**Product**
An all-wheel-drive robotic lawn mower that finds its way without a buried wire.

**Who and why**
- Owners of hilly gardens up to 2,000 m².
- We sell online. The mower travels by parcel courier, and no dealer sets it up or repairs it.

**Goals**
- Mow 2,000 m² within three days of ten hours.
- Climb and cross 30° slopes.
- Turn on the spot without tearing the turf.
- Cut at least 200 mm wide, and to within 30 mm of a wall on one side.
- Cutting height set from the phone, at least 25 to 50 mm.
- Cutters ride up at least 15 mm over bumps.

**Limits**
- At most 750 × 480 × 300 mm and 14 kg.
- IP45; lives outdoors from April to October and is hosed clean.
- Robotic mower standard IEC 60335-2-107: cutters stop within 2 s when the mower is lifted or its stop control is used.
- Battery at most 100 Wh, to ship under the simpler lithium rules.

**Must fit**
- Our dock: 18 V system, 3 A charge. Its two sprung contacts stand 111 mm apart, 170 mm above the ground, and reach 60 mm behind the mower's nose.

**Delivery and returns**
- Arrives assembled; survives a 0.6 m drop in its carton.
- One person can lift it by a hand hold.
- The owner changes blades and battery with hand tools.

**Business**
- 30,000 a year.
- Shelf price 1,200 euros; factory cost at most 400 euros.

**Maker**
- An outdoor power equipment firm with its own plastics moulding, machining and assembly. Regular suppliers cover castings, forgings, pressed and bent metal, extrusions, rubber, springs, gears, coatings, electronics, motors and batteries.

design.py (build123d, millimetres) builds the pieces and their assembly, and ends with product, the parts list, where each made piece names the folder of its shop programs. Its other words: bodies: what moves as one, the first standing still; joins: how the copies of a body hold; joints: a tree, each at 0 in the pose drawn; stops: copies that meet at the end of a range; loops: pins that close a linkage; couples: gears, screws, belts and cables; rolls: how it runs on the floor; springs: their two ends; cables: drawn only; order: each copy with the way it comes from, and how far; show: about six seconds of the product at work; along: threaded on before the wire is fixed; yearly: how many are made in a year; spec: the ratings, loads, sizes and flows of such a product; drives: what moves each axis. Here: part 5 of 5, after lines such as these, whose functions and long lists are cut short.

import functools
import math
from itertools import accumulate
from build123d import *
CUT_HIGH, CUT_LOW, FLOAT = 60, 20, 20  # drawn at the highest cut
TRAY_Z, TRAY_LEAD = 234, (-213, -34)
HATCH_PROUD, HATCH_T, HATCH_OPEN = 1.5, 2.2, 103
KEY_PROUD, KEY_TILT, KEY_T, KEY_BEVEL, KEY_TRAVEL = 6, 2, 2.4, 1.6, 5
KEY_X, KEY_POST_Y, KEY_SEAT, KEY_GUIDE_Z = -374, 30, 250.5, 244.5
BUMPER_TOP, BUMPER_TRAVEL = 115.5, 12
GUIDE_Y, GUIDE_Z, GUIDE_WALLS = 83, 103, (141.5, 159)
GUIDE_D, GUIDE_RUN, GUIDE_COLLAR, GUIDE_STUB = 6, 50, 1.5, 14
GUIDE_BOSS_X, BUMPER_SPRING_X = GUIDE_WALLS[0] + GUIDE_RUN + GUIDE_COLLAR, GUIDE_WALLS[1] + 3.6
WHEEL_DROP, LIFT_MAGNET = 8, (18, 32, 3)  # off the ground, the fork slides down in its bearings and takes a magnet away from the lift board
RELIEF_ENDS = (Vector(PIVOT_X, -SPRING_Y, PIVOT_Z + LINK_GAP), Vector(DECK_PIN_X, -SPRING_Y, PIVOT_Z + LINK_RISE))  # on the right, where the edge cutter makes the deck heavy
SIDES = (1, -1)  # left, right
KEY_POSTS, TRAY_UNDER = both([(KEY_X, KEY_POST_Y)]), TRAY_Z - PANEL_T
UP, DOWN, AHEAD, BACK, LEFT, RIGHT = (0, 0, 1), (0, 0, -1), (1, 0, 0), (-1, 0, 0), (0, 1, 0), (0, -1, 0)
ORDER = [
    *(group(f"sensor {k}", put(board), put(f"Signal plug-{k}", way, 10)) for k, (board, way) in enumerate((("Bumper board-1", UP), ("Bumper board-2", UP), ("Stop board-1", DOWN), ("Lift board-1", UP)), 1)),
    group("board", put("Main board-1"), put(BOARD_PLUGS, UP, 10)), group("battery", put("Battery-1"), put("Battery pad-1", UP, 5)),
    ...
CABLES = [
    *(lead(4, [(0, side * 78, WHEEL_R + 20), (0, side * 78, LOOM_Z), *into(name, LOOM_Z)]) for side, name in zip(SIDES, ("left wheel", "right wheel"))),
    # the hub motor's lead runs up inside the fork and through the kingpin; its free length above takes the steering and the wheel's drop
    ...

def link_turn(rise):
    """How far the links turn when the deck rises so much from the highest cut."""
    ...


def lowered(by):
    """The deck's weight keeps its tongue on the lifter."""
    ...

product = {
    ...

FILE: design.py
    "stops": [
        # The lifter is the deck's lower stop, wherever it stands; rising ground lifts the deck off it.
        {"joint": "deck float", "at": link_turn(CUT_LOW - CUT_HIGH), "between": ["Lift tongue-1", "Lifter-1"]}, {"joint": "deck float", "at": link_turn(FLOAT), "between": ["Lift tongue-1", "Chassis tub-1"]},
        {"joint": "cutting height", "at": 0, "between": ["Lifter-1", "Lifter pin-1"]}, {"joint": "cutting height", "at": CUT_LOW - CUT_HIGH, "between": ["Lifter-1", "Lifter clip-1"]},
        {"joint": "wheel drop", "at": 0, "between": ["Kingpin-1", "Kingpin bearing inner-1"]}, {"joint": "wheel drop", "at": -WHEEL_DROP, "between": ["Steering gear-1", "Kingpin bearing inner-2"]},
        {"joint": "bumper", "at": 0, "between": ["Guide clip-1", "Chassis tub-1"]}, {"joint": "bumper", "at": -BUMPER_TRAVEL, "between": ["Guide pin-1", "Chassis tub-1"]},
        {"joint": "stop key", "at": 0, "between": ["Key washer-1", "Top panel-1"]}, {"joint": "stop key", "at": -KEY_TRAVEL, "between": ["Stop key-1", "Top panel-1"]},
        *({"joint": "hatch", "at": end, "between": ["Hatch-1", "Top panel-1"]} for end in (0, HATCH_OPEN))],
    "springs": [
        {"copy": "Relief spring-1", "from": ["frame", list(RELIEF_ENDS[0])], "to": ["deck", list(RELIEF_ENDS[1])]},
        *({"copy": f"Key spring-{k}", "from": ["frame", [*at, TRAY_Z]], "to": ["stop key", [*at, KEY_SEAT]]} for k, at in enumerate(KEY_POSTS, 1)),
        *({"copy": f"Bumper spring-{k}", "from": ["frame", [BUMPER_SPRING_X, side * GUIDE_Y, GUIDE_Z]], "to": ["bumper", [GUIDE_BOSS_X - GUIDE_COLLAR, side * GUIDE_Y, GUIDE_Z]]} for k, side in enumerate(SIDES, 1))],
    "rolls": {"along": list(AHEAD), "wheels": [["left wheel", "Wheel tread-1"], ["right wheel", "Wheel tread-2"], ["rear wheel", "Rear tyre-1"]]},
    "drives": [
        *({"joint": joint, "by": [f"Wheel motor-{k}", f"Wheel motor output-{k}"], "rated": 4.5, "peak": 9, "speed": 240} for k, joint in enumerate(("left wheel", "right wheel"), 1)),
        {"joint": "steering", "by": ["Steering motor-1", "Steering motor output-1"], "rated": 1.5, "peak": 3, "speed": 100},
        {"joint": "rear wheel", "by": ["Hub motor axle-1", "Hub motor shell-1"], "rated": 2, "peak": 4, "speed": 530},
        {"joint": "cutting height", "by": ["Height motor-1", "Lead screw-1"], "rated": 50, "peak": 100, "speed": 3},
        {"joint": "main disc", "by": ["Main motor-1", "Main rotor-1"], "rated": 0.2, "peak": 0.4, "speed": 16800},
        {"joint": "edge disc", "by": ["Edge motor-1", "Edge rotor-1"], "rated": 0.065, "peak": 0.13, "speed": 21000}],
    # Rails, all on the main board: 18 V from the battery, through a 15 A fuse and a shunt by which the controller keeps the sum under 12 A. One MOSFET switches it to the motors' bridges,
    # another to two TPS5430 converters for 12 V 1.5 A and 5 V 1 A; 3.3 V 0.2 A comes from an AMS1117. The display's key or the dock switches on; the controller holds on, and switches off.
    # Charge: 3 A from the dock's charger, through the nose contacts, a 5 A fuse, a MOSFET and a diode. The controller reads the dock's voltage and the pack's thermistor, and ends the charge.
    # Leads from outside reach the board through sealed sockets: one for each cutter in the well's roof; nose (contacts, lamps), pod and tray (display, rain) in the lid.
    # Wheel, hub and edge motors (limited to 2.8 A) and main motor (6.7 A): one MCT8316Z bridge of 8 A each; phases and Hall signals share one lead. Each front wheel has a shunt.
    # Steering and height motor: one DRV8871 bridge each, limited to 0.8 and 0.4 A; their encoders share the lead, and the controller finds their zero on the stops.
    # Safety latch: the stop key, the rear wheel's drop or the watchdog clears it. That cuts all motors' supply and brakes the brushless ones, the main disc through a resistor, with no processor.
    # It stays cleared until the controller sets it again, after a key of the display. Stop and lift each have a second channel to the controller; an open lead reads as pressed, or as lifted.
    # Bumper: two linear Hall sensors a side, on the bumper leads, to the controller. Tilt: the inertial sensor on the main board, on its own I2C bus.
    # Computer: 12 V and a serial line on the computer lead; camera and antenna plug into it. Display: 5 V and I2C. Rain pins: an analogue input. Headlamps: 12 V through a MOSFET.
    # The four sensor leads share one plug and one pin-out; computer, display, rain, lamps and the pack's thermistor each have a plug that fits nowhere else.
    "cables": CABLES,
    "order": ORDER,
    "show": [
        {"move": {**lowered(25), "main disc": -360, "edge disc": -450}, "seconds": 1.5},
        {"move": {"roll": 450, "main disc": -1800, "edge disc": -2250}, "seconds": 2.5, "steady": True},
        {"move": {"steering": 70, "main disc": -2340, "edge disc": -2925}, "seconds": 1},
        {"move": {"steering": -70, "main disc": -2880, "edge disc": -3600}, "seconds": 1},
        {"move": {"steering": 0, **lowered(0), "hatch": 70}, "seconds": 1}],
    "spec": {"size": [682, 430, 266], "grams": 12500, "volts": 18, "ip": 45},
}
